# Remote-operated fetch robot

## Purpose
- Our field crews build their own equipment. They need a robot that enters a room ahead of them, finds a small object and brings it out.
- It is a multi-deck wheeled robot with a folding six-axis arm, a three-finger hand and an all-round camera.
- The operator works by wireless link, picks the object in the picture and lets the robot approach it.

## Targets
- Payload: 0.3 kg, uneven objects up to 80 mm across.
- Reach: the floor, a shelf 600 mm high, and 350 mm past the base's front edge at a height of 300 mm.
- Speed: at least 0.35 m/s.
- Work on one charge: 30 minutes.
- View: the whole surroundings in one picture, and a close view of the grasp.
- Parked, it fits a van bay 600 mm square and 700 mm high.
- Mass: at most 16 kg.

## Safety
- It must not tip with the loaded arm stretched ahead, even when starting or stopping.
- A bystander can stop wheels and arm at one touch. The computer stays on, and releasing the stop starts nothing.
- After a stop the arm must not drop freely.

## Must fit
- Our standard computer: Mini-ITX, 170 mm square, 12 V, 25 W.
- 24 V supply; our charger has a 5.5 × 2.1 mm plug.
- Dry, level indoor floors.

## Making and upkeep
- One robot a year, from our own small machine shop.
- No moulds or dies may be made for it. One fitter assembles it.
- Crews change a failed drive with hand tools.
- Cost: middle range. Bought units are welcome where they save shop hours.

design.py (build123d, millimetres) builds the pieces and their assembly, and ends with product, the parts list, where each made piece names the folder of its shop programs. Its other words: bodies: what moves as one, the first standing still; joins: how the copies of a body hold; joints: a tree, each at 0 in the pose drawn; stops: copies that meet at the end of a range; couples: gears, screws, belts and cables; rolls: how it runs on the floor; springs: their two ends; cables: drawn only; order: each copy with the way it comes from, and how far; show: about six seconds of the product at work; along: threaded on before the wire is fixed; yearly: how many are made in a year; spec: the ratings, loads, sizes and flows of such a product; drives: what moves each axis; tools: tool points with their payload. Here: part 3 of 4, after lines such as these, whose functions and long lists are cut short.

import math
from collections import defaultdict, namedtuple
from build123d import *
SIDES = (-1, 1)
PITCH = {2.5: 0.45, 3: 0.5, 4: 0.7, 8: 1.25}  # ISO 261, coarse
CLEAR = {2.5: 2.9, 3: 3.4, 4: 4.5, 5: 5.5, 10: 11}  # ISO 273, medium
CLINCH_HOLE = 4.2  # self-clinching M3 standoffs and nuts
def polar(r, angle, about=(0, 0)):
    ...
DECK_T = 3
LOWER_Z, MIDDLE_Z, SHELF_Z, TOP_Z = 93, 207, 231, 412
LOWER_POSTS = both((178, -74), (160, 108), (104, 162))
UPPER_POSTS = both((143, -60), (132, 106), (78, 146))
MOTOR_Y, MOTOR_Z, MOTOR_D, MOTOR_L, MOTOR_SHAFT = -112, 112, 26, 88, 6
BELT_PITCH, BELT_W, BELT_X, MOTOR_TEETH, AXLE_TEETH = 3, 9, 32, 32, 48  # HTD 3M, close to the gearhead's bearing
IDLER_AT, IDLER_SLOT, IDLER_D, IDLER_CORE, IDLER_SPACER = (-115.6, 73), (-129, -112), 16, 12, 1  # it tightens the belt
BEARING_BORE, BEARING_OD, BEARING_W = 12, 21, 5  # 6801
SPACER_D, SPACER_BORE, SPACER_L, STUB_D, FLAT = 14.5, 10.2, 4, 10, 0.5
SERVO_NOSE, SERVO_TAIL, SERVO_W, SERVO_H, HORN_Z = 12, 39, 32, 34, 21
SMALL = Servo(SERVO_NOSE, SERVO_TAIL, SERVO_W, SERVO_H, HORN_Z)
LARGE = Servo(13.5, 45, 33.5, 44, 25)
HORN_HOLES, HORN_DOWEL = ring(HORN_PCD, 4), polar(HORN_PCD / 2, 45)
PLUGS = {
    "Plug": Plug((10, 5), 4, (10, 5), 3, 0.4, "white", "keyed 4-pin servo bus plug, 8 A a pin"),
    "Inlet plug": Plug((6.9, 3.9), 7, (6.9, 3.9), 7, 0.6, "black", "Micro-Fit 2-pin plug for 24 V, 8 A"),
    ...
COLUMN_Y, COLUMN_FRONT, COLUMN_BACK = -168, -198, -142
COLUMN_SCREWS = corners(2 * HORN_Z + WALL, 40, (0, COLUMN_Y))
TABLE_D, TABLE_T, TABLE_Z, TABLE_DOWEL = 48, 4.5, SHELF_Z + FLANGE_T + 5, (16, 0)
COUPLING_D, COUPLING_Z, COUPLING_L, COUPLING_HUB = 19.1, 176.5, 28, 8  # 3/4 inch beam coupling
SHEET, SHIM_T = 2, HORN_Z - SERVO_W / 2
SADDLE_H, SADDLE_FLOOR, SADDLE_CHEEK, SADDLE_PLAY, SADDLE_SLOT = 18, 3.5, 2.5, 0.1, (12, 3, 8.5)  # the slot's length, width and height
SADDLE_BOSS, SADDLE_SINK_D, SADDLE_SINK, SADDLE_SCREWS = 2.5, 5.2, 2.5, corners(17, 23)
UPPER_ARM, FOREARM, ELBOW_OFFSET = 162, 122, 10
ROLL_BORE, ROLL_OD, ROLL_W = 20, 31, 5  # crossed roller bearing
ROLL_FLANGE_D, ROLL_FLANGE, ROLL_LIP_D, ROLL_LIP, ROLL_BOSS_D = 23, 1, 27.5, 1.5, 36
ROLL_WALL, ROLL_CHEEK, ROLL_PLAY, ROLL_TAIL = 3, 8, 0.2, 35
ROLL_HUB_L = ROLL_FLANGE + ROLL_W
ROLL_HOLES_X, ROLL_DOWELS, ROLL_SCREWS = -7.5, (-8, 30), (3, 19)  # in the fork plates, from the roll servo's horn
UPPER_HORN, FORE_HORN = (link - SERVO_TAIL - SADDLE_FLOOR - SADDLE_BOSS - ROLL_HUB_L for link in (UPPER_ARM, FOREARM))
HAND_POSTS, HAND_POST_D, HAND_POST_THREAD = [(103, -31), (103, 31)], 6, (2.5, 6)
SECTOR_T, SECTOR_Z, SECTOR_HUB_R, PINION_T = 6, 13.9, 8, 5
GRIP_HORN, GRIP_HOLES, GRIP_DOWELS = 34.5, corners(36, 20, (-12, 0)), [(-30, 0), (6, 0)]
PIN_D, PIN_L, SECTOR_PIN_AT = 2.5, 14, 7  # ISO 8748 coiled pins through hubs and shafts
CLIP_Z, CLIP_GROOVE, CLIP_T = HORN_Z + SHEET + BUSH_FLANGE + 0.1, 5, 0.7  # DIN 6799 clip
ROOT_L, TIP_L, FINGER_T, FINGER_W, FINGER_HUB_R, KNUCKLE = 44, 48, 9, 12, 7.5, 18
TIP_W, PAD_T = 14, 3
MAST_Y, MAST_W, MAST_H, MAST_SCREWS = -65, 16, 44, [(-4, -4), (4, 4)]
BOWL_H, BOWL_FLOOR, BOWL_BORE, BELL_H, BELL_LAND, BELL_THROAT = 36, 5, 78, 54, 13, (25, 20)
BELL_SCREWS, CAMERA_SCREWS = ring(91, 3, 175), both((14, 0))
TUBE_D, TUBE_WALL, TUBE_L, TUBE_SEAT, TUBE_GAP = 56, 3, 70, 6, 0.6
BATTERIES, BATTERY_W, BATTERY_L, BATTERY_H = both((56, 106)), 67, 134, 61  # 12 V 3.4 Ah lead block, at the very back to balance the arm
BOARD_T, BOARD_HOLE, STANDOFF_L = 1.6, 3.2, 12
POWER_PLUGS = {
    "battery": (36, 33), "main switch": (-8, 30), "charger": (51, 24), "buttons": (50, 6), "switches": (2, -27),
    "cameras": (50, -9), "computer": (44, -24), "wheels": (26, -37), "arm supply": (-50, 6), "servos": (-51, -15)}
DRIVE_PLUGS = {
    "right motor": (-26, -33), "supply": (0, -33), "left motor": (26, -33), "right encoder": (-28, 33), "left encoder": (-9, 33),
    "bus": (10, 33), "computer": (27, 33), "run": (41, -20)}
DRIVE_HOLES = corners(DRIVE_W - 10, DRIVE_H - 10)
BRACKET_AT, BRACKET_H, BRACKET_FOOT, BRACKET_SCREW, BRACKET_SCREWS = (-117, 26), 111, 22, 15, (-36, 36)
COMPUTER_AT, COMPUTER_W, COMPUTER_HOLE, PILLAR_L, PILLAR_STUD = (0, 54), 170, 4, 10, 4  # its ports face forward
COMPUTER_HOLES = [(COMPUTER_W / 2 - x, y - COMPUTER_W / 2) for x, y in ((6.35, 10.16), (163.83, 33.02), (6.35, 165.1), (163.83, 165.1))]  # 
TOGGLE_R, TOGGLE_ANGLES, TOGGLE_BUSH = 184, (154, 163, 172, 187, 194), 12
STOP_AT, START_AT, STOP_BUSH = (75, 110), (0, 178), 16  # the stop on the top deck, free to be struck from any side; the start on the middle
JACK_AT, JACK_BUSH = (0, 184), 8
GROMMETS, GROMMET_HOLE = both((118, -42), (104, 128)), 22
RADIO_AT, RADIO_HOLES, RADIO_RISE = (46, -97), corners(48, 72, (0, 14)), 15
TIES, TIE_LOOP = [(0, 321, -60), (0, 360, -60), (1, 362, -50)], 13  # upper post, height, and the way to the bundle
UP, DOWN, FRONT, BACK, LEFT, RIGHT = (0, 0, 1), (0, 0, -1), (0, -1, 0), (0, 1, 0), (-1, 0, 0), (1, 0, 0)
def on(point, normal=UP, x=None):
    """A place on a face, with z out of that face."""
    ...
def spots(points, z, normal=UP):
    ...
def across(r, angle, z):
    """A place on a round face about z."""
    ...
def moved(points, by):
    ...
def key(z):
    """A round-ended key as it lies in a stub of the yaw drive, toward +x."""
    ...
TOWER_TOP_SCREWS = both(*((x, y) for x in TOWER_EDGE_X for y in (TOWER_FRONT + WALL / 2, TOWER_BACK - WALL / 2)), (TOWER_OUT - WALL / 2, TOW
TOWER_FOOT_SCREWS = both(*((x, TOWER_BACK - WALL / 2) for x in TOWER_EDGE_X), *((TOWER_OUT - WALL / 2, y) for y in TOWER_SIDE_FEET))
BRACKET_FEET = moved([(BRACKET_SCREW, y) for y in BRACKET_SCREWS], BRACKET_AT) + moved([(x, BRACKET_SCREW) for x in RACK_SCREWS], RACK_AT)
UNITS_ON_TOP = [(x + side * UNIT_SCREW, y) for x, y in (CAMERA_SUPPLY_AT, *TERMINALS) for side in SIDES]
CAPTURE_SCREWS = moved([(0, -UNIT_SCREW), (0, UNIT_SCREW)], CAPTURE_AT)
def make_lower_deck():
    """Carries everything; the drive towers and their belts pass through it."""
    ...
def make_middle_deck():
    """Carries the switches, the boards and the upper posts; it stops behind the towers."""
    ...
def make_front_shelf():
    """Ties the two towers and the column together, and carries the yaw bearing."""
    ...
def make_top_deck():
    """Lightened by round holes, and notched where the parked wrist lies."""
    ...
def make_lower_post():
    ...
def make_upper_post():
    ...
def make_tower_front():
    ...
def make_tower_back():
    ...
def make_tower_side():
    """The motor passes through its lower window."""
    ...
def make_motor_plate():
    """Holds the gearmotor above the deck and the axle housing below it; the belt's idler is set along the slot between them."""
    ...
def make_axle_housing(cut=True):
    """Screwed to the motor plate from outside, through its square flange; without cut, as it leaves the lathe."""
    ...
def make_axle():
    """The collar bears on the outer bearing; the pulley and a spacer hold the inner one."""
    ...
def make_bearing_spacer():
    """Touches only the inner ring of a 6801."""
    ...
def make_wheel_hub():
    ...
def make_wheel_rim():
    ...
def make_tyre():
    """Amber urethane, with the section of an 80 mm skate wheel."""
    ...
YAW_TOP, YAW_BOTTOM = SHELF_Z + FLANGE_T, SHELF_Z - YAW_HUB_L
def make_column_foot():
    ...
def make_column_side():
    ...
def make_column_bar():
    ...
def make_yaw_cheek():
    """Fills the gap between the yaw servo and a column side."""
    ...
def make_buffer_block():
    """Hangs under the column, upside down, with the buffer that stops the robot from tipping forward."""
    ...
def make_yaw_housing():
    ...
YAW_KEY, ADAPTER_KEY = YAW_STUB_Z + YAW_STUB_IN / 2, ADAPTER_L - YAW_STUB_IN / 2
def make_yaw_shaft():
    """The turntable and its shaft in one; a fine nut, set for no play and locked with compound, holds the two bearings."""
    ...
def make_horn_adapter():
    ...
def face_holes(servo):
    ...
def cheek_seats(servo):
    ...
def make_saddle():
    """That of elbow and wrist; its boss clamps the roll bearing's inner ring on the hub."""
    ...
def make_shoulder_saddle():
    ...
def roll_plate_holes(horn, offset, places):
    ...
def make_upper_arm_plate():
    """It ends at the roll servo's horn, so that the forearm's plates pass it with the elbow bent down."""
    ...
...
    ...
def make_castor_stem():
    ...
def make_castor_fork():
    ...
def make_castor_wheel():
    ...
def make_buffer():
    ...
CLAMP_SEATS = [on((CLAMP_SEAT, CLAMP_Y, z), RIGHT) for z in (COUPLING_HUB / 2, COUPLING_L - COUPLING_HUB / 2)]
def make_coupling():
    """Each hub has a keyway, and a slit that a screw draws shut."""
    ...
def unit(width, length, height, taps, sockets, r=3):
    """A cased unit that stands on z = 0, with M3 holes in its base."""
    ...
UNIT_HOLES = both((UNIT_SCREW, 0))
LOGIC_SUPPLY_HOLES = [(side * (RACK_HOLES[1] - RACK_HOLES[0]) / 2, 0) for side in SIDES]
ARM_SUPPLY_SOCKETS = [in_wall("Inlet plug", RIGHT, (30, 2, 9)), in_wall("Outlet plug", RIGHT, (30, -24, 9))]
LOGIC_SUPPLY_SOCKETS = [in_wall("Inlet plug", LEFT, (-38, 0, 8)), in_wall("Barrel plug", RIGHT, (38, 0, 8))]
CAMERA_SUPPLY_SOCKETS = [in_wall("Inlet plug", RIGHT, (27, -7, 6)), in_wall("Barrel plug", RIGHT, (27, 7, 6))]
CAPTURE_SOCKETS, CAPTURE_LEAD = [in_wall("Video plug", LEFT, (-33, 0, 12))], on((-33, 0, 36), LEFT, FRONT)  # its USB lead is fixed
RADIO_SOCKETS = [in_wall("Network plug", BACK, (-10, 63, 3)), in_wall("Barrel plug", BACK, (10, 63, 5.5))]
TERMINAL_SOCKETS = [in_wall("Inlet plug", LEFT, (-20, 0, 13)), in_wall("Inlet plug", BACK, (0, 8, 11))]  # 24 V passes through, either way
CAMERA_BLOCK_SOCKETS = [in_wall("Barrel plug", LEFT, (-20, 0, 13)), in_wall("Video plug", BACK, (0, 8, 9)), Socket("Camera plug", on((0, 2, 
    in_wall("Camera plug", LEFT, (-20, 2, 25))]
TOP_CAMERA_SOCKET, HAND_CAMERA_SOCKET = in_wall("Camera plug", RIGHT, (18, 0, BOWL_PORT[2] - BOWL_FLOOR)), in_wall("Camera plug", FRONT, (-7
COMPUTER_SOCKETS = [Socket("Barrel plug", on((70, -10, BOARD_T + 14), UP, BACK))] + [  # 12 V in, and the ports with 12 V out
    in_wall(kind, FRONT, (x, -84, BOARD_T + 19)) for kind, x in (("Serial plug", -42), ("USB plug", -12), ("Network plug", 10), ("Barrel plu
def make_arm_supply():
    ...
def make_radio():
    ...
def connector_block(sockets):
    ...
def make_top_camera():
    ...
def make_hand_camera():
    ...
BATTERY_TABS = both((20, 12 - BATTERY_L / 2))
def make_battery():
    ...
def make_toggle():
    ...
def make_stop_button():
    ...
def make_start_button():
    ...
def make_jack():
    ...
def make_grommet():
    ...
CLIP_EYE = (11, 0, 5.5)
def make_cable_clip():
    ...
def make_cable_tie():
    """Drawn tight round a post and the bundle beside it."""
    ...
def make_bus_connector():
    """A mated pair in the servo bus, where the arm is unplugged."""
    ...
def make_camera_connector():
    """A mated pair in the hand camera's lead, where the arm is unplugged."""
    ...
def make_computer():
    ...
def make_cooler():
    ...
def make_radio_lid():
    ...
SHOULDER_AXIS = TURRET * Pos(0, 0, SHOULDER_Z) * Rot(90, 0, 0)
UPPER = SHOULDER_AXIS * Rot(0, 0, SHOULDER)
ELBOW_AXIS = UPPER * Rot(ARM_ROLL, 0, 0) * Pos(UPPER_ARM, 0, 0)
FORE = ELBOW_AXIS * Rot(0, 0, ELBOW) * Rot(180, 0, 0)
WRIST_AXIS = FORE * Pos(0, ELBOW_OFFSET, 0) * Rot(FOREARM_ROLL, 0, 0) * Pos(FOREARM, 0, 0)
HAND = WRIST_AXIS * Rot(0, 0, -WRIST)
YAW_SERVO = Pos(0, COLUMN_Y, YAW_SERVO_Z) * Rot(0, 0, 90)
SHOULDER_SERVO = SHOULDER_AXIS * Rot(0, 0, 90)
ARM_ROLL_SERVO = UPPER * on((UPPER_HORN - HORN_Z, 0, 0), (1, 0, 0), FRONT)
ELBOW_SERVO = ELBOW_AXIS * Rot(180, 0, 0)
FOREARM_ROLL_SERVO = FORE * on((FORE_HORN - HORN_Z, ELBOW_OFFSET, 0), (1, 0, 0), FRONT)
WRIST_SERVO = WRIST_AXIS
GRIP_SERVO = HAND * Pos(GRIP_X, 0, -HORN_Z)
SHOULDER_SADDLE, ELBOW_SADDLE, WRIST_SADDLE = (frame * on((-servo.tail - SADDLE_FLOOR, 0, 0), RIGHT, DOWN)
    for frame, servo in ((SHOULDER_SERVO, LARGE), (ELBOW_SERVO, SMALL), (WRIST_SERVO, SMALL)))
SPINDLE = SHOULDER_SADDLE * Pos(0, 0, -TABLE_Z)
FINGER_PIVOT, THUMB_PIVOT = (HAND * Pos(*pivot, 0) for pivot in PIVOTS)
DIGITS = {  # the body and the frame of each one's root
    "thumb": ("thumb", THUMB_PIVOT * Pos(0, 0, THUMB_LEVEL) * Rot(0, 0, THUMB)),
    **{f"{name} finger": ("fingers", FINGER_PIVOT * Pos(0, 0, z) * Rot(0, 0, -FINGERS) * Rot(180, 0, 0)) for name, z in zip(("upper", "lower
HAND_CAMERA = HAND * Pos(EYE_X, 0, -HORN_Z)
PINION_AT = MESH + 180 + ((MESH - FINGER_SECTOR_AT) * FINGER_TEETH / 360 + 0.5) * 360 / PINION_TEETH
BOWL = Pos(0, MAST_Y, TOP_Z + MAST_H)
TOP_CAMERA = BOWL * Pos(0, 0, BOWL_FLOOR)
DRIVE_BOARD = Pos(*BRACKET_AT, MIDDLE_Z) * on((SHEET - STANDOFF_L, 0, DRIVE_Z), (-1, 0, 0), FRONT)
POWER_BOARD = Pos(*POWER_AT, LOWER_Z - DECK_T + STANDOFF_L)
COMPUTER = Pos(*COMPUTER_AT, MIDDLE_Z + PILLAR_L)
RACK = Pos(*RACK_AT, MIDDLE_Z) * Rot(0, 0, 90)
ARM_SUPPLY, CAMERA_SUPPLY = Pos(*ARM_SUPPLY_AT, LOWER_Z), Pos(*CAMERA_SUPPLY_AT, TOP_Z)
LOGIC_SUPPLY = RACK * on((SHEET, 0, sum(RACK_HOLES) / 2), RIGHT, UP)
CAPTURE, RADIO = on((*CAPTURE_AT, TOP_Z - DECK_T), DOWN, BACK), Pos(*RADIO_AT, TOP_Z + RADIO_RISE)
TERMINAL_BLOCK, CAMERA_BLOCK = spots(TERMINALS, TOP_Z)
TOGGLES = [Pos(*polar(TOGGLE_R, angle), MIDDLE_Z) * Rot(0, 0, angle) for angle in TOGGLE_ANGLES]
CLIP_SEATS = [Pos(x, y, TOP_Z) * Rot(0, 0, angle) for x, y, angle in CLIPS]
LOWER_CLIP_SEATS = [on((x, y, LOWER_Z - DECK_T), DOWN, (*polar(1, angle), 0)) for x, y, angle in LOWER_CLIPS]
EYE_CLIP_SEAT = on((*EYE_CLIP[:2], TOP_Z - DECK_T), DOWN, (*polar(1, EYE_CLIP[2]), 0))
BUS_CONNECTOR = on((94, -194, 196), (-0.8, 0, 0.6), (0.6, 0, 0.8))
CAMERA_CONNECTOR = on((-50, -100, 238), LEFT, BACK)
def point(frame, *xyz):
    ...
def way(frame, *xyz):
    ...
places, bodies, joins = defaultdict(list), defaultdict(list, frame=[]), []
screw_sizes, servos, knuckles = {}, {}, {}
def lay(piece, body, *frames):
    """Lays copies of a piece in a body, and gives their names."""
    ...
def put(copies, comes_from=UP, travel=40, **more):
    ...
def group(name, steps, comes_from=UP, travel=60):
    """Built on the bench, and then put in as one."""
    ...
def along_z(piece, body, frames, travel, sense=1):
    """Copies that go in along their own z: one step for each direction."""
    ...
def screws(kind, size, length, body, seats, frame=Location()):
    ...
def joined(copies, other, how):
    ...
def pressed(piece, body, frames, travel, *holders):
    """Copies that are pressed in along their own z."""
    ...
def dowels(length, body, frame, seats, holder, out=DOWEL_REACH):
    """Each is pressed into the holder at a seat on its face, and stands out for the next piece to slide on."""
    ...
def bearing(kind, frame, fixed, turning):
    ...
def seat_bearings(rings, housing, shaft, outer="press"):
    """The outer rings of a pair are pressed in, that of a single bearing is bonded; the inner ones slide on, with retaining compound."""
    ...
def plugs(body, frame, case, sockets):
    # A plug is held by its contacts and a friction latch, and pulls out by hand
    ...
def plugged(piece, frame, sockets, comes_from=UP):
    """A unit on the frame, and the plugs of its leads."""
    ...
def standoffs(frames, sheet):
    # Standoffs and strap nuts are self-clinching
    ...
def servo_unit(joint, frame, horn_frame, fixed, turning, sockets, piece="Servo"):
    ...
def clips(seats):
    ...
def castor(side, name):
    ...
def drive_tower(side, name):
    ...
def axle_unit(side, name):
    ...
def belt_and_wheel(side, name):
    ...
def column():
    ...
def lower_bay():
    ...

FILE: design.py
def middle_deck():
    deck, under = lay("Middle deck", "frame", Pos(0, 0, MIDDLE_Z)), MIDDLE_Z - DECK_T
    bracket = lay("Board bracket", "frame", Pos(*BRACKET_AT, MIDDLE_Z))
    steps = [
        put(deck),
        put(lay("Board pillar", "frame", *spots(moved(COMPUTER_HOLES, COMPUTER_AT), MIDDLE_Z)), UP, 6),
        put(joined(lay("Grommet", "frame", *spots(GROMMETS, MIDDLE_Z)), *deck, "snap"), UP, 8),
        put(lay("Toggle switch", "frame", *TOGGLES), DOWN, 30),
        put(lay("Toggle nut", "frame", *TOGGLES), UP, 30),
        put(lay("Start button", "frame", Pos(*START_AT, MIDDLE_Z))),
        put(lay("Stop nut", "frame", on((*START_AT, under), DOWN)), DOWN),
        put(lay("Rack upright", "frame", RACK)),
        *screws("button", 3, 6, "frame", spots(BRACKET_FEET[2:], MIDDLE_Z + SHEET)),
        *plugged("Logic supply", LOGIC_SUPPLY, LOGIC_SUPPLY_SOCKETS, BACK),
        *screws("button", 3, 8, "frame", spots(LOGIC_SUPPLY_HOLES, -SHEET, DOWN), LOGIC_SUPPLY),
        *group("drive board", [
            put(bracket),
            *standoffs([DRIVE_BOARD * seat for seat in spots(DRIVE_HOLES, -STANDOFF_L)], *bracket),
            put(lay("Drive board", "frame", DRIVE_BOARD), (-1, 0, 0)),
            *screws("button", 3, 6, "frame", spots(DRIVE_HOLES, BOARD_T), DRIVE_BOARD)]),
        *screws("button", 3, 6, "frame", spots(BRACKET_FEET[:2], MIDDLE_Z + SHEET)),
        put(lay("Computer", "frame", COMPUTER) + lay("Computer cooler", "frame", COMPUTER * Pos(5, 0, BOARD_T))),
        *screws("button", 3, 6, "frame", spots(COMPUTER_HOLES, BOARD_T), COMPUTER),
        *plugs("frame", COMPUTER, "Computer-1", COMPUTER_SOCKETS),
        put(lay("Upper post", "frame", *spots(UPPER_POSTS, MIDDLE_Z))),
        *screws("button", 4, 10, "frame", spots(UPPER_POSTS, under, DOWN))]
    return [*group("middle deck", steps), *screws("button", 4, 10, "frame", spots(LOWER_POSTS, MIDDLE_Z))]


def yaw_bearing():
    centre = Pos(0, COLUMN_Y, 0)
    housing, shaft = lay("Yaw housing", "frame", centre), lay("Yaw shaft", "turret", SPINDLE)
    upper, lower = (bearing("6801", centre * Pos(0, 0, z), "frame", "turret") for z in (YAW_TOP - BEARING_W, YAW_BOTTOM))
    seat_bearings(upper + lower, *housing, *shaft)
    joined(["Coupling-1"], *shaft, "clamp")
    return [
        put(lay("Front shelf", "frame", Pos(0, 0, SHELF_Z))),
        *screws("countersunk", 3, 10, "frame", spots(TOWER_TOP_SCREWS, SHELF_Z)),
        *group("yaw bearing", [
            put(housing), put(upper, UP, 8), put(lower, DOWN, 8),
            *group("turntable", [put(shaft), *dowels(6, "turret", SPINDLE, spots([TABLE_DOWEL], TABLE_Z), *shaft, out=3)], UP, 55),
            put(lay("Bearing spacer", "turret", SPINDLE * Pos(0, 0, YAW_BOTTOM - SPACER_L)), DOWN, 25),
            put(lay("Yaw nut", "turret", SPINDLE * on((0, 0, YAW_BOTTOM - SPACER_L), DOWN)), DOWN, 20),
            put(lay("Key", "turret", SPINDLE * Pos(0, 0, YAW_KEY)), way(SPINDLE, *RIGHT), 10)]),
        *screws("countersunk", 3, 16, "frame", spots(COLUMN_SCREWS, YAW_TOP)),
        *screws("cap", 3, 8, "turret", CLAMP_SEATS[1:], SPINDLE * Pos(0, 0, COUPLING_Z)),
        put(lay("Shoulder saddle", "turret", SHOULDER_SADDLE)),
        *screws("countersunk", 3, 8, "turret", spots(SADDLE_SCREWS, SADDLE_FLOOR), SHOULDER_SADDLE)]


def hinge_servo(joint, frame, seat, link_frame, fixed, turning, servo=SMALL, piece="Servo"):
    """The servo's tail goes down into the saddle."""
    unit_steps = servo_unit(joint, frame, link_frame, fixed, turning, side_sockets(servo), piece)
    return [*group(f"{joint} servo", unit_steps, way(frame, *RIGHT), 20), *screws("countersunk", 2.5, 8, fixed, cheek_seats(servo), seat)]


def roll_unit(joint, piece, half, frame, fixed, turning, seat):
    """Bearing, hub and servo go into the roll plate from behind, the next saddle goes on from in front."""
    face, hub_at = frame * Pos(0, 0, HORN_Z), seat * Pos(0, 0, -SADDLE_BOSS - ROLL_HUB_L)
    ahead, behind = way(face, *UP), way(face, *DOWN)
    plate, hub = lay(piece, fixed, face), lay("Roll hub", turning, hub_at)
    rings = bearing("2005", face * Pos(0, 0, ROLL_FLANGE), fixed, turning)
    seat_bearings(rings, *plate, *hub, outer="glue")
    return [
        put(plate), *dowels(6, fixed, face, cheek_holes(half, ROLL_DOWELS), *plate, out=SHEET), put(rings, behind, 20),
        *group(f"{joint} hub", [put(hub), *dowels(14, turning, hub_at, spots([HORN_DOWEL], ROLL_HUB_L), *hub)], behind, 25),
        *group(f"{joint} servo", servo_unit(joint, frame, hub_at * Pos(0, 0, -HORN_Z), fixed, turning, REAR_SOCKETS), behind, 20),
        put(lay("Saddle", turning, seat), ahead),
        *screws("button", 2.5, 14, turning, spots(HORN_HOLES, SADDLE_FLOOR - SADDLE_SINK), seat),
        *screws("button", 2.5, 8, fixed, spots(face_holes(SMALL), ROLL_FACE + ROLL_WALL), face)]


def side_plate(piece, body, frame, side, half):
    """A plate of a fork, and the steps that give it the dowel for its horn."""
    plate = lay(piece, body, frame * Pos(0, 0, side * (half + SHEET / 2)))
    return plate, [put(plate), *dowels(6, body, frame, spots([HORN_DOWEL], side * half, (0, 0, -side)), *plate)]


def link(name, frame, piece, half, horn, offset, roll_steps, first, washers):
    """One plate goes on along the hinge with the roll unit on it, onto its horn's pilot and into its dowel hole; the other follows from the far side."""
    steps = []
    for side in (first, -first):
        out, face = (0, 0, side), half + SHEET
        _, plate_steps = side_plate(piece, name, frame, side, half)
        tie = screws("button", 2.5, 6, name, spots(roll_plate_holes(horn, offset, ROLL_SCREWS), side * face, out), frame)
        if side == first:
            steps += group(name, [*plate_steps, *group(f"{name} roll unit", roll_steps, way(frame, 0, 0, -side), 20), *tie], way(frame, *out), 60)
        else:
            steps += [*group(f"{name} plate", plate_steps, way(frame, *out), 10), *tie]
        if washers:
            steps += along_z("Horn washer", name, [frame * on((0, 0, side * face), out)], 10)
        steps += screws("button", 2.5, 6 + SHEET * washers, name, spots(HORN_HOLES, side * (face + SHEET * washers), out), frame)
    return steps

def cross_pin(body, pivot, pin, *holders):
    angle, z = pin
    return pressed("Cross pin", body, [pivot * across(-PIN_L / 2, angle, z)], PIN_L + 2, *holders)


def digit(name, pin, shaft, comes_from):
    """Root and tip are pinned together over the knuckle's spring, and then to their shaft."""
    body, frame = DIGITS[name]
    knuckle, moving, inside = frame * KNUCKLE_AT, f"{name} tip", on((0, -FINGER_T / 2, 0), FRONT, RIGHT)
    root, tip = lay("Finger root", body, frame), lay("Finger tip", moving, knuckle * on((0, 0, 0), BACK, RIGHT))
    spring = lay("Knuckle spring", moving, frame * SPRING_AT)
    knuckles[name] = root + tip + spring
    return group(name, [
        put(tip), put(spring, way(knuckle, *LEFT), 20), put(root, way(knuckle, *LEFT), 12),
        *dowels(TIP_W, moving, frame * KNUCKLE_PIN, [Pos(0, 0, TIP_W / 2)], *tip, out=0),
        put(joined(lay("Root pad", body, frame * inside), *root, "glue"), way(frame, *FRONT), 10),
        put(joined(lay("Tip pad", moving, knuckle * inside), *tip, "glue"), way(knuckle, *FRONT), 10)], comes_from, 50) + cross_pin(
        body, THUMB_PIVOT if body == "thumb" else FINGER_PIVOT, pin, *root, *shaft)


def geared_shaft(body, pivot, shaft, piece, middle, digit_steps):
    gear = lay(piece, body, pivot * Pos(0, 0, SECTOR_Z) * Rot(0, 0, middle))
    return group(f"{body} shaft", [put(shaft), *digit_steps, put(gear, way(HAND, *UP), 15), *cross_pin(body, pivot, SECTOR_PIN, *gear, *shaft)], way(HAND, *UP), 60)


def hand():
    """It is built on its bottom plate, which goes onto the wrist's horn; the top plate follows."""
    up, down, face = way(HAND, *UP), way(HAND, *DOWN), HORN_Z + SHEET
    (bottom, bottom_steps), (top, top_steps) = (side_plate(f"Hand {name} plate", "hand", HAND, side, HORN_Z) for side, name in zip(SIDES, ("bottom", "top")))
    bushes = lambda plate, z, normal: pressed("Bush", "hand", [HAND * seat for seat in spots(PIVOTS, z, normal)], 5, *plate)
    horn = GRIP_SERVO * Rot(0, 0, PINION_AT)
    case, eye = lay("Grip servo", "hand", GRIP_SERVO), lay("Hand camera", "hand", HAND_CAMERA)
    pinion = lay("Pinion", "pinion", horn * Pos(0, 0, GRIP_HORN))
    finger_shaft, thumb_shaft = lay("Finger shaft", "fingers", FINGER_PIVOT), lay("Thumb shaft", "thumb", THUMB_PIVOT)
    steps = [
        *bottom_steps, *bushes(bottom, -face, DOWN), *dowels(6, "hand", GRIP_SERVO, spots(GRIP_DOWELS, 0), *bottom),
        put(case + lay("Grip horn", "pinion", horn), up),
        *screws("button", 2.5, 8, "hand", spots(GRIP_SCREWS, -face, DOWN), HAND),
        *plugs("hand", GRIP_SERVO, *case, [GRIP_SOCKET]),
        *group("pinion", [put(pinion), *dowels(8, "pinion", horn, spots([HORN_DOWEL], GRIP_HORN, DOWN), *pinion)], up, 10),
        *screws("button", 2.5, 10, "pinion", spots(HORN_HOLES, GRIP_HORN + PINION_T), horn),
        put(eye, up), *screws("button", 2.5, 8, "hand", spots(EYE_HOLES, -face, DOWN), HAND),
        *plugs("hand", HAND_CAMERA, *eye, [HAND_CAMERA_SOCKET]),
        *geared_shaft("thumb", THUMB_PIVOT, thumb_shaft, "Thumb sector", THUMB_SECTOR_AT, digit("thumb", THUMB_PINS[1], thumb_shaft, up)),
        *geared_shaft("fingers", FINGER_PIVOT, finger_shaft, "Finger sector", FINGER_SECTOR_AT, digit("upper finger", FINGER_PINS[1], finger_shaft, up)),
        *digit("lower finger", FINGER_PINS[2], finger_shaft, down),
        put(lay("Hand post", "hand", *(HAND * seat for seat in spots(HAND_POSTS, -HORN_Z))), up, 45),
        *screws("button", 2.5, 6, "hand", spots(HAND_POSTS, -face, DOWN), HAND)]
    return [
        *group("hand", steps, down, 10),
        *screws("button", 2.5, 6, "hand", spots(HORN_HOLES, -face, DOWN), HAND),
        *group("hand top", [*top_steps, *bushes(top, face, UP)], up, 10),
        *screws("button", 2.5, 6, "hand", spots(HAND_POSTS + HORN_HOLES, face), HAND),
        put(lay("E-clip", "fingers", FINGER_PIVOT * Pos(0, 0, CLIP_Z) * Rot(0, 0, 180)) + lay("E-clip", "thumb",
            THUMB_PIVOT * Pos(0, 0, CLIP_Z) * Rot(0, 0, 180)), way(HAND, *RIGHT), 10)]


def arm():
    """Each link is built on the bench as far as the next hinge's servo."""
    elbow = roll_unit("arm roll", "Wide roll plate", LARGE.horn_z, ARM_ROLL_SERVO, "upper arm", "elbow", ELBOW_SADDLE)
    elbow += hinge_servo("elbow", ELBOW_SERVO, ELBOW_SADDLE, FORE, "elbow", "forearm")
    wrist = roll_unit("forearm roll", "Roll plate", HORN_Z, FOREARM_ROLL_SERVO, "forearm", "wrist", WRIST_SADDLE)
    wrist += hinge_servo("wrist", WRIST_SERVO, WRIST_SADDLE, HAND, "wrist", "hand")
    return [
        *hinge_servo("shoulder", SHOULDER_SERVO, SHOULDER_SADDLE, UPPER, "turret", "upper arm", LARGE, "Shoulder servo"),
        *link("upper arm", UPPER, "Upper arm plate", LARGE.horn_z, UPPER_HORN, 0, elbow, first=-1, washers=True),
        *link("forearm", FORE, "Forearm plate", HORN_Z, FORE_HORN, ELBOW_OFFSET, wrist, first=1, washers=False),
        *hand()]


def top_deck():
    under, bell = TOP_Z - DECK_T, BOWL * Pos(0, 0, BOWL_H)
    tube = bell * Pos(0, 0, BELL_H - TUBE_SEAT)
    steps = [
        put(lay("Top deck", "frame", Pos(0, 0, TOP_Z))),
        *plugged("Capture unit", CAPTURE, CAPTURE_SOCKETS, DOWN),
        *screws("button", 3, 10, "frame", spots(CAPTURE_SCREWS, TOP_Z)),
        *plugged("Camera supply", CAMERA_SUPPLY, CAMERA_SUPPLY_SOCKETS),
        *plugged("Terminal block", TERMINAL_BLOCK, TERMINAL_SOCKETS),
        *plugged("Camera block", CAMERA_BLOCK, CAMERA_BLOCK_SOCKETS),
        *screws("button", 3, 10, "frame", spots(UNITS_ON_TOP, under, DOWN)),
        put(lay("Radio spacer", "frame", *spots(moved(RADIO_HOLES, RADIO_AT), TOP_Z))),
        put(lay("Radio", "frame", RADIO) + lay("Radio lid", "frame", RADIO * Pos(0, 0, 11))),
        *plugs("frame", RADIO, "Radio-1", RADIO_SOCKETS),
        *screws("cap", 3, 25, "frame", spots(moved(RADIO_HOLES, RADIO_AT), under, DOWN)),
        *clips(CLIP_SEATS + [EYE_CLIP_SEAT]),
        put(lay("Stop button", "frame", Pos(*STOP_AT, TOP_Z))),
        put(lay("Stop nut", "frame", on((*STOP_AT, under), DOWN)), DOWN),
        *group("camera", [
            put(lay("Camera mast", "frame", Pos(0, MAST_Y, TOP_Z))),
            put(lay("Camera bowl", "frame", BOWL)),
            *screws("countersunk", 3, 12, "frame", spots(MAST_SCREWS, BOWL_FLOOR), BOWL),
            *plugged("Top camera", TOP_CAMERA, [TOP_CAMERA_SOCKET]),
            *screws("button", 3, 10, "frame", spots(CAMERA_SCREWS, 0, DOWN), BOWL)]),
        *screws("button", 3, 10, "frame", spots(moved(MAST_SCREWS, (0, MAST_Y)), under, DOWN)),
        put(lay("Camera bell", "frame", bell)),
        *screws("countersunk", 3, 20, "frame", spots(BELL_SCREWS, BELL_LAND), bell),
        put(joined(lay("Clear tube", "frame", tube), "Camera bell-1", "glue")),
        put(joined(lay("Mirror", "frame", tube * Pos(0, 0, TUBE_L)), "Clear tube-1", "glue"))]
    return [*group("top deck", steps), *screws("button", 4, 10, "frame", spots(UPPER_POSTS, TOP_Z))]


HANDS = ((-1, "right"), (1, "left"))  # the robot's own right and left
order = [put(lay("Lower deck", "frame", Pos(0, 0, LOWER_Z)))]
order += [step for side, name in HANDS for step in castor(side, name) + drive_tower(side, name)]
order += screws("button", 3, 10, "frame", spots(TOWER_FOOT_SCREWS, LOWER_Z - DECK_T, DOWN))
order += [step for stage in (axle_unit, belt_and_wheel) for side, name in HANDS for step in stage(side, name)]
order += column() + lower_bay() + middle_deck() + yaw_bearing() + arm() + top_deck()

order += [{"put": joined(lay("Cable tie", "frame", Pos(*UPPER_POSTS[k], z) * Rot(0, 0, angle)), f"Upper post-{k + 1}", "tie"), "in_place": "tied"}
          for k, z, angle in TIES]
# The connectors hang free in their leads' slack for the yaw; they are listed with the frame
order += [put(lay("Bus connector", "frame", BUS_CONNECTOR), FRONT), put(lay("Camera connector", "frame", CAMERA_CONNECTOR), UP, 10)]


# ---------------------------------------------------------------- wiring
RED, BLACK, WHITE, YELLOW, BLUE = (f"{colour} plastic" for colour in ("#b3201a", "black", "white", "#e8c21c", "#2a5fa8"))
PAIR = (RED, BLACK)


def at(body, frame, *xyz):
    """A corner of a cable's way that moves with a link."""
    return body, Vector(point(frame, *xyz))


def port(frame, lead=12, pitch=None, body="frame"):
    """Where wires end: they leave along z, for the length of the lead, side by side along x."""
    return {"corners": [at(body, frame, 0, 0, 0), at(body, frame, 0, 0, lead)], "across": Vector(way(frame, 1, 0, 0)), "pitch": pitch}


def plug(frame, socket, lead=12, body="frame"):
    return port(frame * socket.seat * Pos(0, 0, PLUGS[socket.kind].length), lead, None, body)


def rounded(links, path):
    """The start and end of the widest bend that fits at each corner, with the cable's direction there. Across a joint it hangs free."""
    legs = [b - a for a, b in zip(path, path[1:])]
    need = [0] + [math.tan(math.radians(a.get_angle(b)) / 2) + 0.01 for a, b in zip(legs, legs[1:])] + [0]
    radii = [leg.length / (need[k] + need[k + 1]) for k, leg in enumerate(legs)]
    stations = [(links[0], path[0], legs[0])]
    for k in range(1, len(legs)):
        reach = need[k] * min(radii[k - 1:k + 1])
        for leg, side in zip(legs[k - 1:k + 1], SIDES):
            place = path[k] + leg.normalized() * side * reach
            if links[k + side] == links[k] and (place - stations[-1][1]).length > 3 and (place - path[-1]).length > 3:
                stations.append((links[k], place, leg))
    stations.append((links[-1], path[-1], legs[-1]))
    return [[link, [round(v, 2) for v in place], [round(v, 3) for v in leg.normalized()]] for link, place, leg in stations]


def wires(colours, d, start, *route, end, turn_at=None):
    """Wires side by side from one port to another. Where the pins lie the other way round at the end, the row turns over at the corner turn_at."""
    route = start["corners"] + [c if isinstance(c[0], str) else ("frame", Vector(c)) for c in route] + end["corners"][::-1]
    links, path = zip(*route)
    legs = [(b - a).normalized() for a, b in zip(path, path[1:])]
    rows, side = [start["across"]], start["across"]
    for a, b in zip(legs, legs[1:]):  # the row of wires goes round each bend without a twist
        mitre = (a + b) * (side.dot(b) / (1 + a.dot(b)))
        rows.append((side - mitre / 2).normalized())
        side -= mitre
    if turn_at:
        rows[turn_at:] = [rows[turn_at].cross(legs[turn_at - 1] + legs[turn_at])] + [-row for row in rows[turn_at + 1:]]
        side = -side
    rows[-1:] = [end["across"] * math.copysign(1, end["across"].dot(side))] * 2
    pitches = [start["pitch"]] * 2 + [None] * (len(path) - 4) + [end["pitch"]] * 2
    lane = lambda k: [p + side * (pitch or d + 0.2) * (k - (len(colours) - 1) / 2) for p, side, pitch in zip(path, rows, pitches)]
    return [{"d": d, "finish": colour, "through": rounded(links, lane(k))} for k, colour in enumerate(colours)]


def on_power(name, lead, pitch, angle=0, along=0, aside=0):
    """Wires in a row of a header's pins; the row lies at an angle, and its middle so far along it and aside."""
    return port(POWER_BOARD * Pos(*POWER_PLUGS[name], BOARD_T) * Rot(0, 0, angle) * Pos(along, aside, 0), lead, pitch)


def on_switches(column, lead):
    return on_power("switches", lead, 5.5, -90, aside=4.2 * (column - 1.5))


def on_drive(name, lead, pitch=4):
    return port(DRIVE_BOARD * Pos(*DRIVE_PLUGS[name], BOARD_T), lead, pitch)


def on_battery(k, tab):
    return port(Pos(*BATTERIES[k], LOWER_Z + BATTERY_H) * Pos(*BATTERY_TABS[tab], 7), 16)


def on_toggle(k):
    return port(TOGGLES[k] * on((0, 0, -DECK_T - 24), DOWN, RIGHT), 22, 16)


def on_motor(side):
    return port(on((side * (MOTOR_END - 6), MOTOR_Y, MOTOR_Z + MOTOR_D / 2), UP, RIGHT), 30, 5)


def on_encoder(side):
    return port(on((side * (MOTOR_END + 38), MOTOR_Y, MOTOR_Z - 3), (side, 0, 0), BACK), 14)


def on_button(place, z):
    return port(on((*place, z), DOWN, RIGHT), 26, 7)


def up_through(grommet, lane, low, high):
    """Six lanes lie side by side in a grommet, round a seventh."""
    return [(*polar(5 * (lane < 6), 60 * lane, GROMMETS[grommet]), z) for z in (low, MIDDLE_Z - DECK_T / 2, high)]


def bus(start, *route, end):
    return wires((WHITE, BLACK), 1.8, start, *route, end=end)


def side_plug(frame, k, body, lead=9, servo=SMALL):
    return plug(frame, side_sockets(servo)[k], lead, body)


def rear_plug(servo, k, body):
    return plug(servo, REAR_SOCKETS[k], 9, body)


through_clips, through_lower_clips, (through_eye_clip,) = ([[point(seat * Pos(*CLIP_EYE), 0, y, 0) for y in (-reach, 0, reach)] for seat in seats]
    for seats, reach in ((CLIP_SEATS, 26), (LOWER_CLIP_SEATS, 18), ([EYE_CLIP_SEAT], -18)))
on_top = lambda r, angle: (*polar(r, angle), TOP_Z + CLIP_EYE[2])
through_connector = [point(BUS_CONNECTOR, 0, 0, z) for z in (-36, -24, 24, 36)]
through_camera_connector = [point(CAMERA_CONNECTOR, 0, 0, z) for z in (-30, -16, 16, 30)]

# Rails
#   24 V, 12.5 A peak: two 12 V 3.4 Ah batteries in series, with insulated receptacles on their tabs, through the power board's 15 A fuse and the main switch;
#     the charge jack's two-core lead joins before that fuse, through its own. The drive board reads the voltage: at 21 V the arm is folded, then the drives stop.
#   24 V drives, 10.4 A peak: through the 16 A relay K1, and to the wheels also through K3. The start button pulls both in, and K3 holds them through the
#     stop button, which so cuts arm and wheels and leaves the computer on. Unlatching the stop starts nothing; only the start button does.
#   14.8 V, 8 A: arm supply, behind K1, to the servos through K2, whose coil hangs on the others' by the arm switch. When K2 drops it shorts the servos'
#     supply through 0.22 ohm. No joint has a holding brake, but the motors then work as generators, and the loaded arm sinks at under 90 degrees a second.
#   12 V, 4 A: logic supply, behind the computer switch. 12 V, 1 A: camera supply, behind the cameras switch.
#   5 V, 0.2 A: the drive board's own regulator, for its controller and the encoders, by the white wire from the computer switch.
#   From the power board's J8 to the drive board's J1: red, the wheels' 24 V, pin 1 to pin 3; black, ground, 2 to 2; white, 3 to 1.
# Drivers and inputs
#   Stop and start buttons: the power board's latch, by a pair each. The drive board reads the latch and the rail behind K1 by the yellow and blue pair.
#     On a stop it clears every command and takes none until the latch is set again; a rail that stays live shows a welded K1, and bars the next start.
#   Wheel motors, 2.4 A peak each: a DRV8871 each on the drive board, behind the wheels switch and a 7 A fuse, by a red and black pair.
#     The controller ramps each start and stop over 0.5 s, 0.85 m/s2; with the loaded arm stretched ahead, the castors would lift at 2.2 m/s2.
#     It does so too once the stop has cut the bridges' rail off the batteries: a suppressor diode on that rail then takes the braking energy.
#   Wheel encoders: the drive board's inputs, by a four-core cable each.
#   Seven servos, with their own drivers and potentiometers, whose current limits the controller holds to 8 A in all: 14.8 V by the thick black two-core lead
#     and RS-485 from the drive board by the white one to the yaw servo, on by the blue pair to the shoulder, then from plug to plug through every joint.
#   Cameras: each has 12 V, ground and screened video from the camera block, the top one by a black cable, the hand's by three strands along the arm.
#     The block takes 12 V from the camera supply, and sends both pictures round the top deck to the capture unit.
#   Computer: USB to the capture unit, RS-232 by two yellow wires and a ground to the drive board's MAX232, network and 12 V to the radio.
cables = [
    # batteries, switches and buttons
    *wires([RED], 3.2, on_battery(0, 0), (-24, 26, 184), end=on_power("battery", 60, None, along=-3.6)),
    *wires([BLACK], 3.2, on_battery(1, 1), (56, 30, 186), end=on_power("battery", 60, None, along=3.6)),
    *wires([RED], 3.2, on_battery(0, 1), (0, 51, 182), end=on_battery(1, 0)),
    *wires(PAIR, 1.8, on_switches(3, 32), (-30, -12, 146), (-126, 44, 136), (-150, 84, 130), end=on_toggle(0)),
    *wires(PAIR, 1.8, on_switches(2, 42), (-40, -22, 154), (-128, 30, 146), (-150, 60, 130), end=on_toggle(1)),
    *wires(PAIR, 2.2, on_switches(0, 50), (-60, -28, 162), (-136, 12, 152), (-160, 28, 128), end=on_toggle(2)),
    *wires(PAIR, 1.8, on_switches(1, 60), (-70, -24, 172), (-130, -8, 164), (-152, -10, 130), end=on_toggle(3)),
    *wires(PAIR, 3.2, on_power("main switch", 72, 5.7, -90), (-100, 6, 188), (-144, -8, 172), (-150, -30, 128), end=on_toggle(4)),
    *wires(PAIR, 1.6, on_power("buttons", 56, 2.5, 90, along=-2.5), (100, 24, 178), *up_through(3, 6, 178, 240), (90, 128, 320), end=on_button(STOP_AT, TOP_Z - 32)),
    *wires(PAIR, 1.6, on_power("buttons", 40, 2.5, 90, along=2.5), (4, 4, 150), (0, 60, 146), (0, 150, 136), end=on_button(START_AT, MIDDLE_Z - 24)),
    *wires([BLACK], 3, on_power("charger", 86, None), (-40, 20, 196), (-130, 20, 192), (-166, 4, 176), (-210, 10, 170), (-243, 20, 99), (-234, 20, 72), (-204, 20, 68),
           *through_lower_clips[0], (-20, 30, 80), *through_lower_clips[1], (0, 164, 56), end=port(on((*JACK_AT, LOWER_Z - 13), DOWN), 20)),
    # converters and drive board
    *wires(PAIR, 2.4, on_power("arm supply", 34, 3.96, -90, along=-3.96), (-66, 14, 136), end=plug(ARM_SUPPLY, ARM_SUPPLY_SOCKETS[0], 18)),
    *wires(PAIR, 2.8, on_power("arm supply", 26, 3.96, 90, along=-3.96), (-68, -12, 130), end=plug(ARM_SUPPLY, ARM_SUPPLY_SOCKETS[1], 16)),
    *wires(PAIR, 1.8, on_power("computer", 76, 5), (-20, -4, 192), (-100, 30, 176), *up_through(2, 6, 176, 238), (-114, 112, 238), (-119, 104, 214),
           end=plug(LOGIC_SUPPLY, LOGIC_SUPPLY_SOCKETS[0], 17)),
    *wires(PAIR, 1.8, plug(LOGIC_SUPPLY, LOGIC_SUPPLY_SOCKETS[1], 16), (-60, 80, 340), (40, 50, 296), end=plug(COMPUTER, COMPUTER_SOCKETS[0], 30)),
    *wires((RED, BLACK, WHITE), 2, on_power("wheels", 84, 3, aside=2), (-30, -34, 192), *up_through(0, 1, 180, 226), (-150, -16, 216), (-158, 14, 218),
           end=on_drive("supply", 26), turn_at=2),
    *wires((YELLOW, BLUE), 1.2, on_power("wheels", 70, 3, along=1.5, aside=-1), (-30, -44, 176), *up_through(0, 6, 174, 246), (-144, -32, 250), end=on_drive("run", 20, 2)),
    # wheel motors and encoders
    *wires(PAIR, 1.8, on_motor(-1), (-112, -150, 150), (-98, -152, 186), (-108, -110, 194), *up_through(0, 4, 186, 220), (-146, -24, 224), (-166, 30, 214),
           end=on_drive("right motor", 34)),
    *wires([RED], 3.2, on_encoder(-1), (-184, -112, 148), (-150, -100, 152), (-164, -84, 172), (-160, -80, 194), *up_through(0, 3, 176, 240), (-150, -30, 270),
           (-156, 40, 280), end=on_drive("right encoder", 24)),
    *wires(PAIR, 1.8, on_motor(1), (150, -104, 196), (180, -100, 194), (196, -100, 160), (166, -92, 124), (142, -66, 150), (110, -60, 172), (0, -50, 168),
           *up_through(0, 0, 170, 232), (-146, -26, 238), end=on_drive("left motor", 22)),
    *wires([BLACK], 3.2, on_encoder(1), (206, -96, 138), (210, -92, 170), (180, -88, 192), (150, -64, 186), (0, -62, 182), *up_through(0, 5, 182, 256),
           (-142, -24, 290), (-148, 20, 288), end=on_drive("left encoder", 18)),
    # servo bus
    *wires([BLACK], 5, on_power("servos", 48, None), (-20, -68, 160), (60, -68, 166), (118, -70, 168), (122, -90, 189), (130, -108, 222),
           (156, -125, 216), (168, -135, 187), (146, -140, 160), (156, -152, 128), (136, -168, 101), (92, -194, 86), (50, -216, 102), (10, -226, 106),
           end=plug(YAW_SERVO, REAR_SOCKETS[0], 25)),
    *wires([WHITE], 2.6, on_drive("bus", 30), (-160, -20, 270), *up_through(0, 2, 164, 234)[::-1], (0, -40, 160), (110, -52, 192), (160, -128, 196),
           (147, -172, 128), (136, -187, 95), (110, -200, 78), (64, -210, 92), (20, -216, 112), end=plug(YAW_SERVO * Pos(3.8, 0, 0), REAR_SOCKETS[0], 16)),
    *wires((BLUE, BLUE), 2, plug(YAW_SERVO, REAR_SOCKETS[1], 14), (-8, -218, 112), (23, -224, 88), (80, -212, 71), (120, -205, 80), (135, -200, 129),
           *through_connector, (54, -206, 228), end=side_plug(SHOULDER_SERVO, 1, "turret", 24, LARGE)),
    *bus(side_plug(SHOULDER_SERVO, 0, "turret", servo=LARGE), at("turret", SHOULDER_AXIS, -29, 28, -4), at("upper arm", UPPER, 30, 32, -5),
         end=rear_plug(ARM_ROLL_SERVO, 0, "upper arm")),
    *bus(rear_plug(ARM_ROLL_SERVO, 1, "upper arm"), at("upper arm", UPPER, 60, -10, 6), at("upper arm", UPPER, 60, -30, 6),
         end=side_plug(ELBOW_SERVO, 0, "elbow", 16)),
    *bus(side_plug(ELBOW_SERVO, 1, "elbow"), at("elbow", ELBOW_AXIS, 26, -26, -4), at("forearm", FORE, -8, 32, 5),
         end=rear_plug(FOREARM_ROLL_SERVO, 0, "forearm")),
    *bus(rear_plug(FOREARM_ROLL_SERVO, 1, "forearm"), at("forearm", FORE, 22, 74, -6), at("forearm", FORE, 44, 70, -24),
         end=side_plug(WRIST_SERVO, 0, "wrist", 14)),
    *bus(side_plug(WRIST_SERVO, 1, "wrist"), at("wrist", WRIST_AXIS, 24, 26, 4), at("hand", HAND, 24, 18, -2), end=plug(GRIP_SERVO, GRIP_SOCKET, 12, "hand")),
    # cameras, radio and computer
    *wires((RED, WHITE), 1.6, on_power("cameras", 72, 2), (84, -34, 182), *up_through(1, 4, 180, 246), (118, -78, 266), (152, -78, 275), (184, -78, 313),
           (172, -80, 366), (170, -78, 428), end=plug(TERMINAL_BLOCK, TERMINAL_SOCKETS[1], 12)),
    *wires(PAIR, 1.6, plug(TERMINAL_BLOCK, TERMINAL_SOCKETS[0], 8), (90, -120, 432), (108, -132, 426), end=plug(CAMERA_SUPPLY, CAMERA_SUPPLY_SOCKETS[0], 24)),
    *wires(PAIR, 1.6, plug(CAMERA_SUPPLY, CAMERA_SUPPLY_SOCKETS[1], 8), (96, -118, 417), (84, -104, 416), (84, -50, 418), end=plug(CAMERA_BLOCK, CAMERA_BLOCK_SOCKETS[0], 14)),
    *wires([BLACK], 5, plug(TOP_CAMERA, TOP_CAMERA_SOCKET, 51), (110, -46, 476), end=plug(CAMERA_BLOCK, CAMERA_BLOCK_SOCKETS[2], 16)),
    *wires([BLACK], 5.5, plug(CAMERA_BLOCK, CAMERA_BLOCK_SOCKETS[1], 20), on_top(158, 32), *through_clips[0], *through_clips[1], on_top(172, 132),
           *through_clips[2], on_top(170, 195), on_top(168, 212), (-112, -116, 418), (-76, -108, 420), (-80, -84, 396),
           end=plug(CAPTURE, CAPTURE_SOCKETS[0], 22)),
    *wires((RED, BLACK, RED), 1.5, plug(HAND_CAMERA, HAND_CAMERA_SOCKET, 7, "hand"), at("hand", HAND, 90, -22, -8), at("hand", HAND, 60, -23, 15), at("hand", HAND, 30, 4, 14),
           at("hand", HAND, 6, 28, 13), at("wrist", WRIST_AXIS, 16, 22, 12), at("wrist", WRIST_AXIS, -20, 20, 12), at("wrist", WRIST_AXIS, -28, 36, 12),
           at("forearm", FORE, 44, 64, -18), at("forearm", FORE, 22, 78, 12),
           at("forearm", FORE, 22, 40, 12), at("forearm", FORE, -10, 34, 12), at("elbow", ELBOW_AXIS, 22, -22, -12),
           at("elbow", ELBOW_AXIS, -20, -20, -12), at("elbow", ELBOW_AXIS, -28, -36, -12), at("upper arm", UPPER, 64, -30, -10),
           at("upper arm", UPPER, 54, 0, -12), at("upper arm", UPPER, 32, 34, 10), at("turret", SHOULDER_AXIS, -30, 30, 12),
           at("turret", SHOULDER_AXIS, -32, -26, 16), (20, -104, 240), *through_camera_connector, (-135, -78, 246), (-135.5, -73, 300), (-135.5, -73, 360), (-135.5, -73, 384),
           (-100, -52, 392), *through_eye_clip, (70, -12, 396), (84, 2, 404), (84, 2, 434), end=plug(CAMERA_BLOCK, CAMERA_BLOCK_SOCKETS[3], 14)),
    *wires([WHITE], 3, port(CAPTURE * CAPTURE_LEAD, 17), (-127, -62, 370), (-129, -64, 348), (-136, -67, 332), (-136, -67, 304), (-154, -74, 270), (-148, -76, 222),
           (-104, -64, 254), (-40, -86, 250), end=plug(COMPUTER, COMPUTER_SOCKETS[2], 28)),
    *wires((YELLOW, BLACK, YELLOW), 1.6, on_drive("computer", 14, 2.54), (-126, -30, 346), (-122, -68, 350), (-126, -68, 306), (-108, -80, 244), (-118, -80, 237),
           (-130, -66, 262), (-100, -60, 240), (-64, -80, 238), end=plug(COMPUTER, COMPUTER_SOCKETS[1], 16)),
    *wires([BLACK], 3, plug(RADIO, RADIO_SOCKETS[0], 12), (-16, -22, 418), (-18, -68, 418), (-28, -72, 440), (-48, -72, 432), (-44, -70, 400), (-138, -71, 402),
           (-139, -70, 370), (-139, -70, 300), (-130, -72, 244), (-80, -88, 235), (-10, -90, 235), end=plug(COMPUTER, COMPUTER_SOCKETS[3], 40)),
    *wires(PAIR, 2.2, plug(COMPUTER, COMPUTER_SOCKETS[4], 16), (100, -60, 240), (148, -76, 244), (150, -69, 300), (150, -69, 384), (168, -72, 372),
           (162, -60, 316), (120, -20, 350), (90, 10, 380), (90, 10, 432), end=plug(RADIO, RADIO_SOCKETS[1], 24)),
]


def copies(piece, solid):
    return [place * solid for place in places[piece]]


def screw_copies(piece):
    return copies(piece, socket_screw(*screw_sizes[piece]))


if __name__ == "__main__":
    assembly = Compound(children=[
        *copies("Lower deck", make_lower_deck()),  # Lower deck
        *copies("Castor stem", make_castor_stem()),  # Castor stem
        *copies("Castor fork", make_castor_fork()),  # Castor fork
        *copies("Castor wheel", make_castor_wheel()),  # Castor wheel
        *copies("Castor nut", lock_nut(10, 16, 8.4, 11.4)),  # Castor nut
        *copies("Motor plate", make_motor_plate()),  # Motor plate
        *copies("Tower front", make_tower_front()),  # Tower front
        *copies("Tower side", make_tower_side()),  # Tower side
        *copies("Tower back", make_tower_back()),  # Tower back
        *copies("Gearmotor", make_gearmotor()),  # Gearmotor
        *copies("Encoder", make_encoder()),  # Encoder
        *copies("Motor shaft", make_motor_shaft()),  # Motor shaft
        *copies("Motor pulley", pulley(MOTOR_TEETH, MOTOR_SHAFT + 0.02, 1)),  # Motor pulley
        *copies("Axle housing", make_axle_housing()),  # Axle housing
        *copies("Axle", make_axle()),  # Axle
        *copies("Outer ring 6801", sleeve(15.4, BEARING_OD, BEARING_W, 0.3)),  # Outer ring 6801
        *copies("Inner ring 6801", sleeve(BEARING_BORE, 14.9, BEARING_W, 0.3)),  # Inner ring 6801
        *copies("Wheel rim", make_wheel_rim()),  # Wheel rim
        *copies("Bearing spacer", make_bearing_spacer()),  # Bearing spacer
        *copies("Axle pulley", pulley(AXLE_TEETH, STUB_D, -1)),  # Axle pulley
        *copies("Belt", make_belt()),  # Belt
        *copies("Idler spacer", sleeve(5.3, 10, IDLER_SPACER)),  # Idler spacer
        *copies("Idler core", sleeve(5, 10, IDLER_CORE)),  # Idler core
        *copies("Idler", make_idler()),  # Idler
        *copies("Idler nut", lock_nut(5, 8, 4.7, 6.2)),  # Idler nut
        *copies("Wheel hub", make_wheel_hub()),  # Wheel hub
        *copies("Tyre", make_tyre()),  # Tyre
        *copies("Servo", servo_case(SMALL, SERVO_SIDE_TAPS, REAR_SOCKETS)),  # Servo
        *copies("Servo horn", servo_horn(SMALL)),  # Servo horn
        *copies("Shoulder servo", servo_case(LARGE, [], [])),  # Shoulder servo
        *copies("Shoulder servo horn", servo_horn(LARGE)),  # Shoulder servo horn
        *copies("Plug", make_plug("Plug")),  # Plug
        *copies("Inlet plug", make_plug("Inlet plug")),  # Inlet plug
        *copies("Outlet plug", make_plug("Outlet plug")),  # Outlet plug
        *copies("Barrel plug", make_plug("Barrel plug")),  # Barrel plug
        *copies("Serial plug", make_plug("Serial plug")),  # Serial plug
        *copies("USB plug", make_plug("USB plug")),  # USB plug
        *copies("Network plug", make_plug("Network plug")),  # Network plug
        *copies("Camera plug", make_plug("Camera plug")),  # Camera plug
        *copies("Video plug", make_plug("Video plug")),  # Video plug
        *copies("Horn adapter", make_horn_adapter()),  # Horn adapter
        *copies("Key", key(0)),  # Key
        *copies("Coupling", make_coupling()),  # Coupling

        *copies("Yaw cheek", make_yaw_cheek()),  # Yaw cheek
        *copies("Column side", make_column_side()),  # Column side
        *copies("Column bar", make_column_bar()),  # Column bar
        *copies("Column foot", make_column_foot()),  # Column foot
        *copies("Buffer block", make_buffer_block()),  # Buffer block
        *copies("Buffer", make_buffer()),  # Buffer
        *copies("Charge jack", make_jack()),  # Charge jack
        *copies("Jack nut", hex_nut(JACK_BUSH, 13, 4)),  # Jack nut
        *copies("Cable clip", make_cable_clip()),  # Cable clip
        *copies("Standoff", sleeve(3, CLINCH_HOLE, STANDOFF_L)),  # Standoff
        *copies("Power board", make_power_board()),  # Power board
        *copies("Arm supply", make_arm_supply()),  # Arm supply
        *copies("Battery stop", make_battery_stop()),  # Battery stop
        *copies("Battery strap", make_battery_strap()),  # Battery strap
        *copies("Battery foam", make_battery_foam()),  # Battery foam
        *copies("Strap nut", make_clinch_nut()),  # Strap nut
        *copies("Battery", make_battery()),  # Battery
        *copies("Lower post", make_lower_post()),  # Lower post
        *copies("Middle deck", make_middle_deck()),  # Middle deck
        *copies("Board bracket", make_board_bracket()),  # Board bracket
        *copies("Board pillar", make_board_pillar()),  # Board pillar
        *copies("Grommet", make_grommet()),  # Grommet
        *copies("Toggle switch", make_toggle()),  # Toggle switch
        *copies("Toggle nut", hex_nut(TOGGLE_BUSH, 14, 2.5)),  # Toggle nut
        *copies("Start button", make_start_button()),  # Start button
        *copies("Stop button", make_stop_button()),  # Stop button
        *copies("Stop nut", hex_nut(STOP_BUSH, 19, 4)),  # Stop nut
        *copies("Rack upright", make_rack_upright()),  # Rack upright
        *copies("Logic supply", unit(76, 30, 16, LOGIC_SUPPLY_HOLES, LOGIC_SUPPLY_SOCKETS)),  # Logic supply
        *copies("Drive board", make_drive_board()),  # Drive board
        *copies("Computer", make_computer()),  # Computer
        *copies("Computer cooler", make_cooler()),  # Computer cooler
        *copies("Upper post", make_upper_post()),  # Upper post
        *copies("Yaw housing", make_yaw_housing()),  # Yaw housing
        *copies("Yaw shaft", make_yaw_shaft()),  # Yaw shaft
        *copies("Front shelf", make_front_shelf()),  # Front shelf
        *copies("Yaw nut", hex_nut(STUB_D, 16, 5)),  # Yaw nut
        *copies("Shoulder saddle", make_shoulder_saddle()),  # Shoulder saddle
        *copies("Saddle", make_saddle()),  # Saddle
        *copies("Upper arm plate", make_upper_arm_plate()),  # Upper arm plate
        *copies("Wide roll plate", make_wide_roll_plate()),  # Wide roll plate
        *copies("Roll plate", make_roll_plate()),  # Roll plate
        *copies("Roll hub", make_roll_hub()),  # Roll hub
        *copies("Outer ring 2005", sleeve(25.2, ROLL_OD, ROLL_W, 0.3)),  # Outer ring 2005
        *copies("Inner ring 2005", sleeve(ROLL_BORE, 24.8, ROLL_W, 0.3)),  # Inner ring 2005
        *copies("Horn washer", make_horn_washer()),  # Horn washer
        *copies("Forearm plate", make_forearm_plate()),  # Forearm plate
        *copies("Hand bottom plate", make_hand_bottom_plate()),  # Hand bottom plate
        *copies("Hand top plate", make_hand_top_plate()),  # Hand top plate
        *copies("Grip servo", make_grip_servo()),  # Grip servo
        *copies("Bush", make_bush()),  # Bush
        *copies("Grip horn", make_grip_horn()),  # Grip horn
        *copies("Pinion", make_pinion()),  # Pinion
        *copies("Hand camera", make_hand_camera()),  # Hand camera
        *copies("Finger shaft", make_finger_shaft()),  # Finger shaft
        *copies("Thumb shaft", make_thumb_shaft()),  # Thumb shaft
        *copies("Finger root", make_finger_root()),  # Finger root
        *copies("Finger tip", make_finger_tip()),  # Finger tip
        *copies("Knuckle spring", make_knuckle_spring()),  # Knuckle spring
        *copies("Cross pin", sleeve(1.2, PIN_D + 0.04, PIN_L, 0.2)),  # Cross pin
        *copies("Root pad", make_root_pad()),  # Root pad
        *copies("Tip pad", make_tip_pad()),  # Tip pad
        *copies("Finger sector", make_finger_sector()),  # Finger sector
        *copies("Thumb sector", make_thumb_sector()),  # Thumb sector
        *copies("Hand post", make_hand_post()),  # Hand post
        *copies("E-clip", make_e_clip()),  # E-clip
        *copies("Top deck", make_top_deck()),  # Top deck
        *copies("Capture unit", unit(66, 20, 44, UNIT_HOLES, CAPTURE_SOCKETS)),  # Capture unit
        *copies("Camera supply", unit(54, 32, 12, UNIT_HOLES, CAMERA_SUPPLY_SOCKETS)),  # Camera supply
        *copies("Terminal block", connector_block(TERMINAL_SOCKETS)),  # Terminal block
        *copies("Camera block", connector_block(CAMERA_BLOCK_SOCKETS)),  # Camera block
        *copies("Radio spacer", sleeve(CLEAR[3], 7, RADIO_RISE)),  # Radio spacer
        *copies("Radio", make_radio()),  # Radio
        *copies("Radio lid", make_radio_lid()),  # Radio lid
        *copies("Camera mast", make_camera_mast()),  # Camera mast
        *copies("Camera bowl", make_camera_bowl()),  # Camera bowl
        *copies("Top camera", make_top_camera()),  # Top camera
        *copies("Camera bell", make_camera_bell()),  # Camera bell
        *copies("Clear tube", make_clear_tube()),  # Clear tube
        *copies("Mirror", make_mirror()),  # Mirror
        *copies("Cable tie", make_cable_tie()),  # Cable tie
        *copies("Bus connector", make_bus_connector()),  # Bus connector
        *copies("Camera connector", make_camera_connector()),  # Camera connector
        *copies("Dowel 3x6", dowel(6)),  # Dowel 3x6
        *copies("Dowel 3x8", dowel(8)),  # Dowel 3x8
        *copies("Dowel 3x14", dowel(14)),  # Dowel 3x14
        *screw_copies("Button screw M2.5x6"),  # Button screw M2.5x6
        *screw_copies("Button screw M2.5x8"),  # Button screw M2.5x8
        *screw_copies("Button screw M2.5x10"),  # Button screw M2.5x10
        *screw_copies("Button screw M2.5x14"),  # Button screw M2.5x14
        *screw_copies("Button screw M2.5x16"),  # Button screw M2.5x16
        *screw_copies("Button screw M3x5"),  # Button screw M3x5
        *screw_copies("Button screw M3x6"),  # Button screw M3x6
        *screw_copies("Button screw M3x8"),  # Button screw M3x8
        *screw_copies("Button screw M3x10"),  # Button screw M3x10
        *screw_copies("Button screw M3x12"),  # Button screw M3x12
        *screw_copies("Button screw M4x10"),  # Button screw M4x10
        *screw_copies("Button screw M5x30"),  # Button screw M5x30
        *screw_copies("Cap screw M3x8"),  # Cap screw M3x8
        *screw_copies("Cap screw M3x10"),  # Cap screw M3x10
        *screw_copies("Cap screw M3x16"),  # Cap screw M3x16
        *screw_copies("Cap screw M3x25"),  # Cap screw M3x25
        *screw_copies("Cap screw M4x30"),  # Cap screw M4x30
        *screw_copies("Countersunk screw M2.5x8"),  # Countersunk screw M2.5x8
        *screw_copies("Countersunk screw M3x8"),  # Countersunk screw M3x8
        *screw_copies("Countersunk screw M3x10"),  # Countersunk screw M3x10
        *screw_copies("Countersunk screw M3x12"),  # Countersunk screw M3x12
        *screw_copies("Countersunk screw M3x16"),  # Countersunk screw M3x16
        *screw_copies("Countersunk screw M3x20"),  # Countersunk screw M3x20
        *screw_copies("Set screw M4x6"),  # Set screw M4x6
    ])


# ---------------------------------------------------------------- the product
def made(piece, material="aluminium 6061-T6", finish="aluminium"):
    return {piece: {"folder": piece.lower().replace(" ", "_"), "material": material, "finish": finish}}


def bought(piece, name, material, finish, grams, *threads):
    threaded = {"threads": [t for some in threads for t in some]} if threads else {}
    return {piece: {"bought": name, "material": material, "finish": finish, "grams": grams, **threaded}}


def taps(size, depth, seats):
    return [{"male": False, "d": size, "pitch": PITCH[size], "from": point(seat, 0, 0, 0), "to": point(seat, 0, 0, -depth)} for seat in seats]


def thread(male, size, pitch, start, stop):
    return [{"male": male, "d": size, "pitch": pitch, "from": [0, 0, start], "to": [0, 0, stop]}]


# A servo is rated at a third of its stall torque; its aluminium case passes the heat on to the saddle or roll plate
ARM_SERVO = "robot servo 51 x 32 x 34 in an aluminium case, with horn and idler, 14.8 V 3 A, 353:1, 6.5 N m stalled, potentiometer, RS-485"
LARGE_SERVO = "robot servo 58.5 x 33.5 x 44 in an aluminium case, with horn and idler, 14.8 V 5.5 A, 272:1, 12.9 N m stalled, potentiometer, RS-485"
HAND_SERVO = "robot servo 48 x 28 x 30, 14.8 V 1.9 A, 193:1, 3.7 N m stalled, potentiometer, RS-485"
WHEEL_MOTOR = "DC motor 26 mm, 24 V 22 W, with 43:1 gearhead and 500-line encoder"
CASTOR, MAIN_BOARD, BRIDGE = "swivel castor 65 mm with M10 stem, 30 kg", "Mini-ITX computer 12 V 25 W with cooler", "wireless LAN bridge 12 V 3 W"
THIN_BEARING, IDLER = "slim crossed roller bearing 20 x 31 x 5, 14 N m static tilting moment", "plain belt idler 16 x 11 on ball bearings, bore 5"
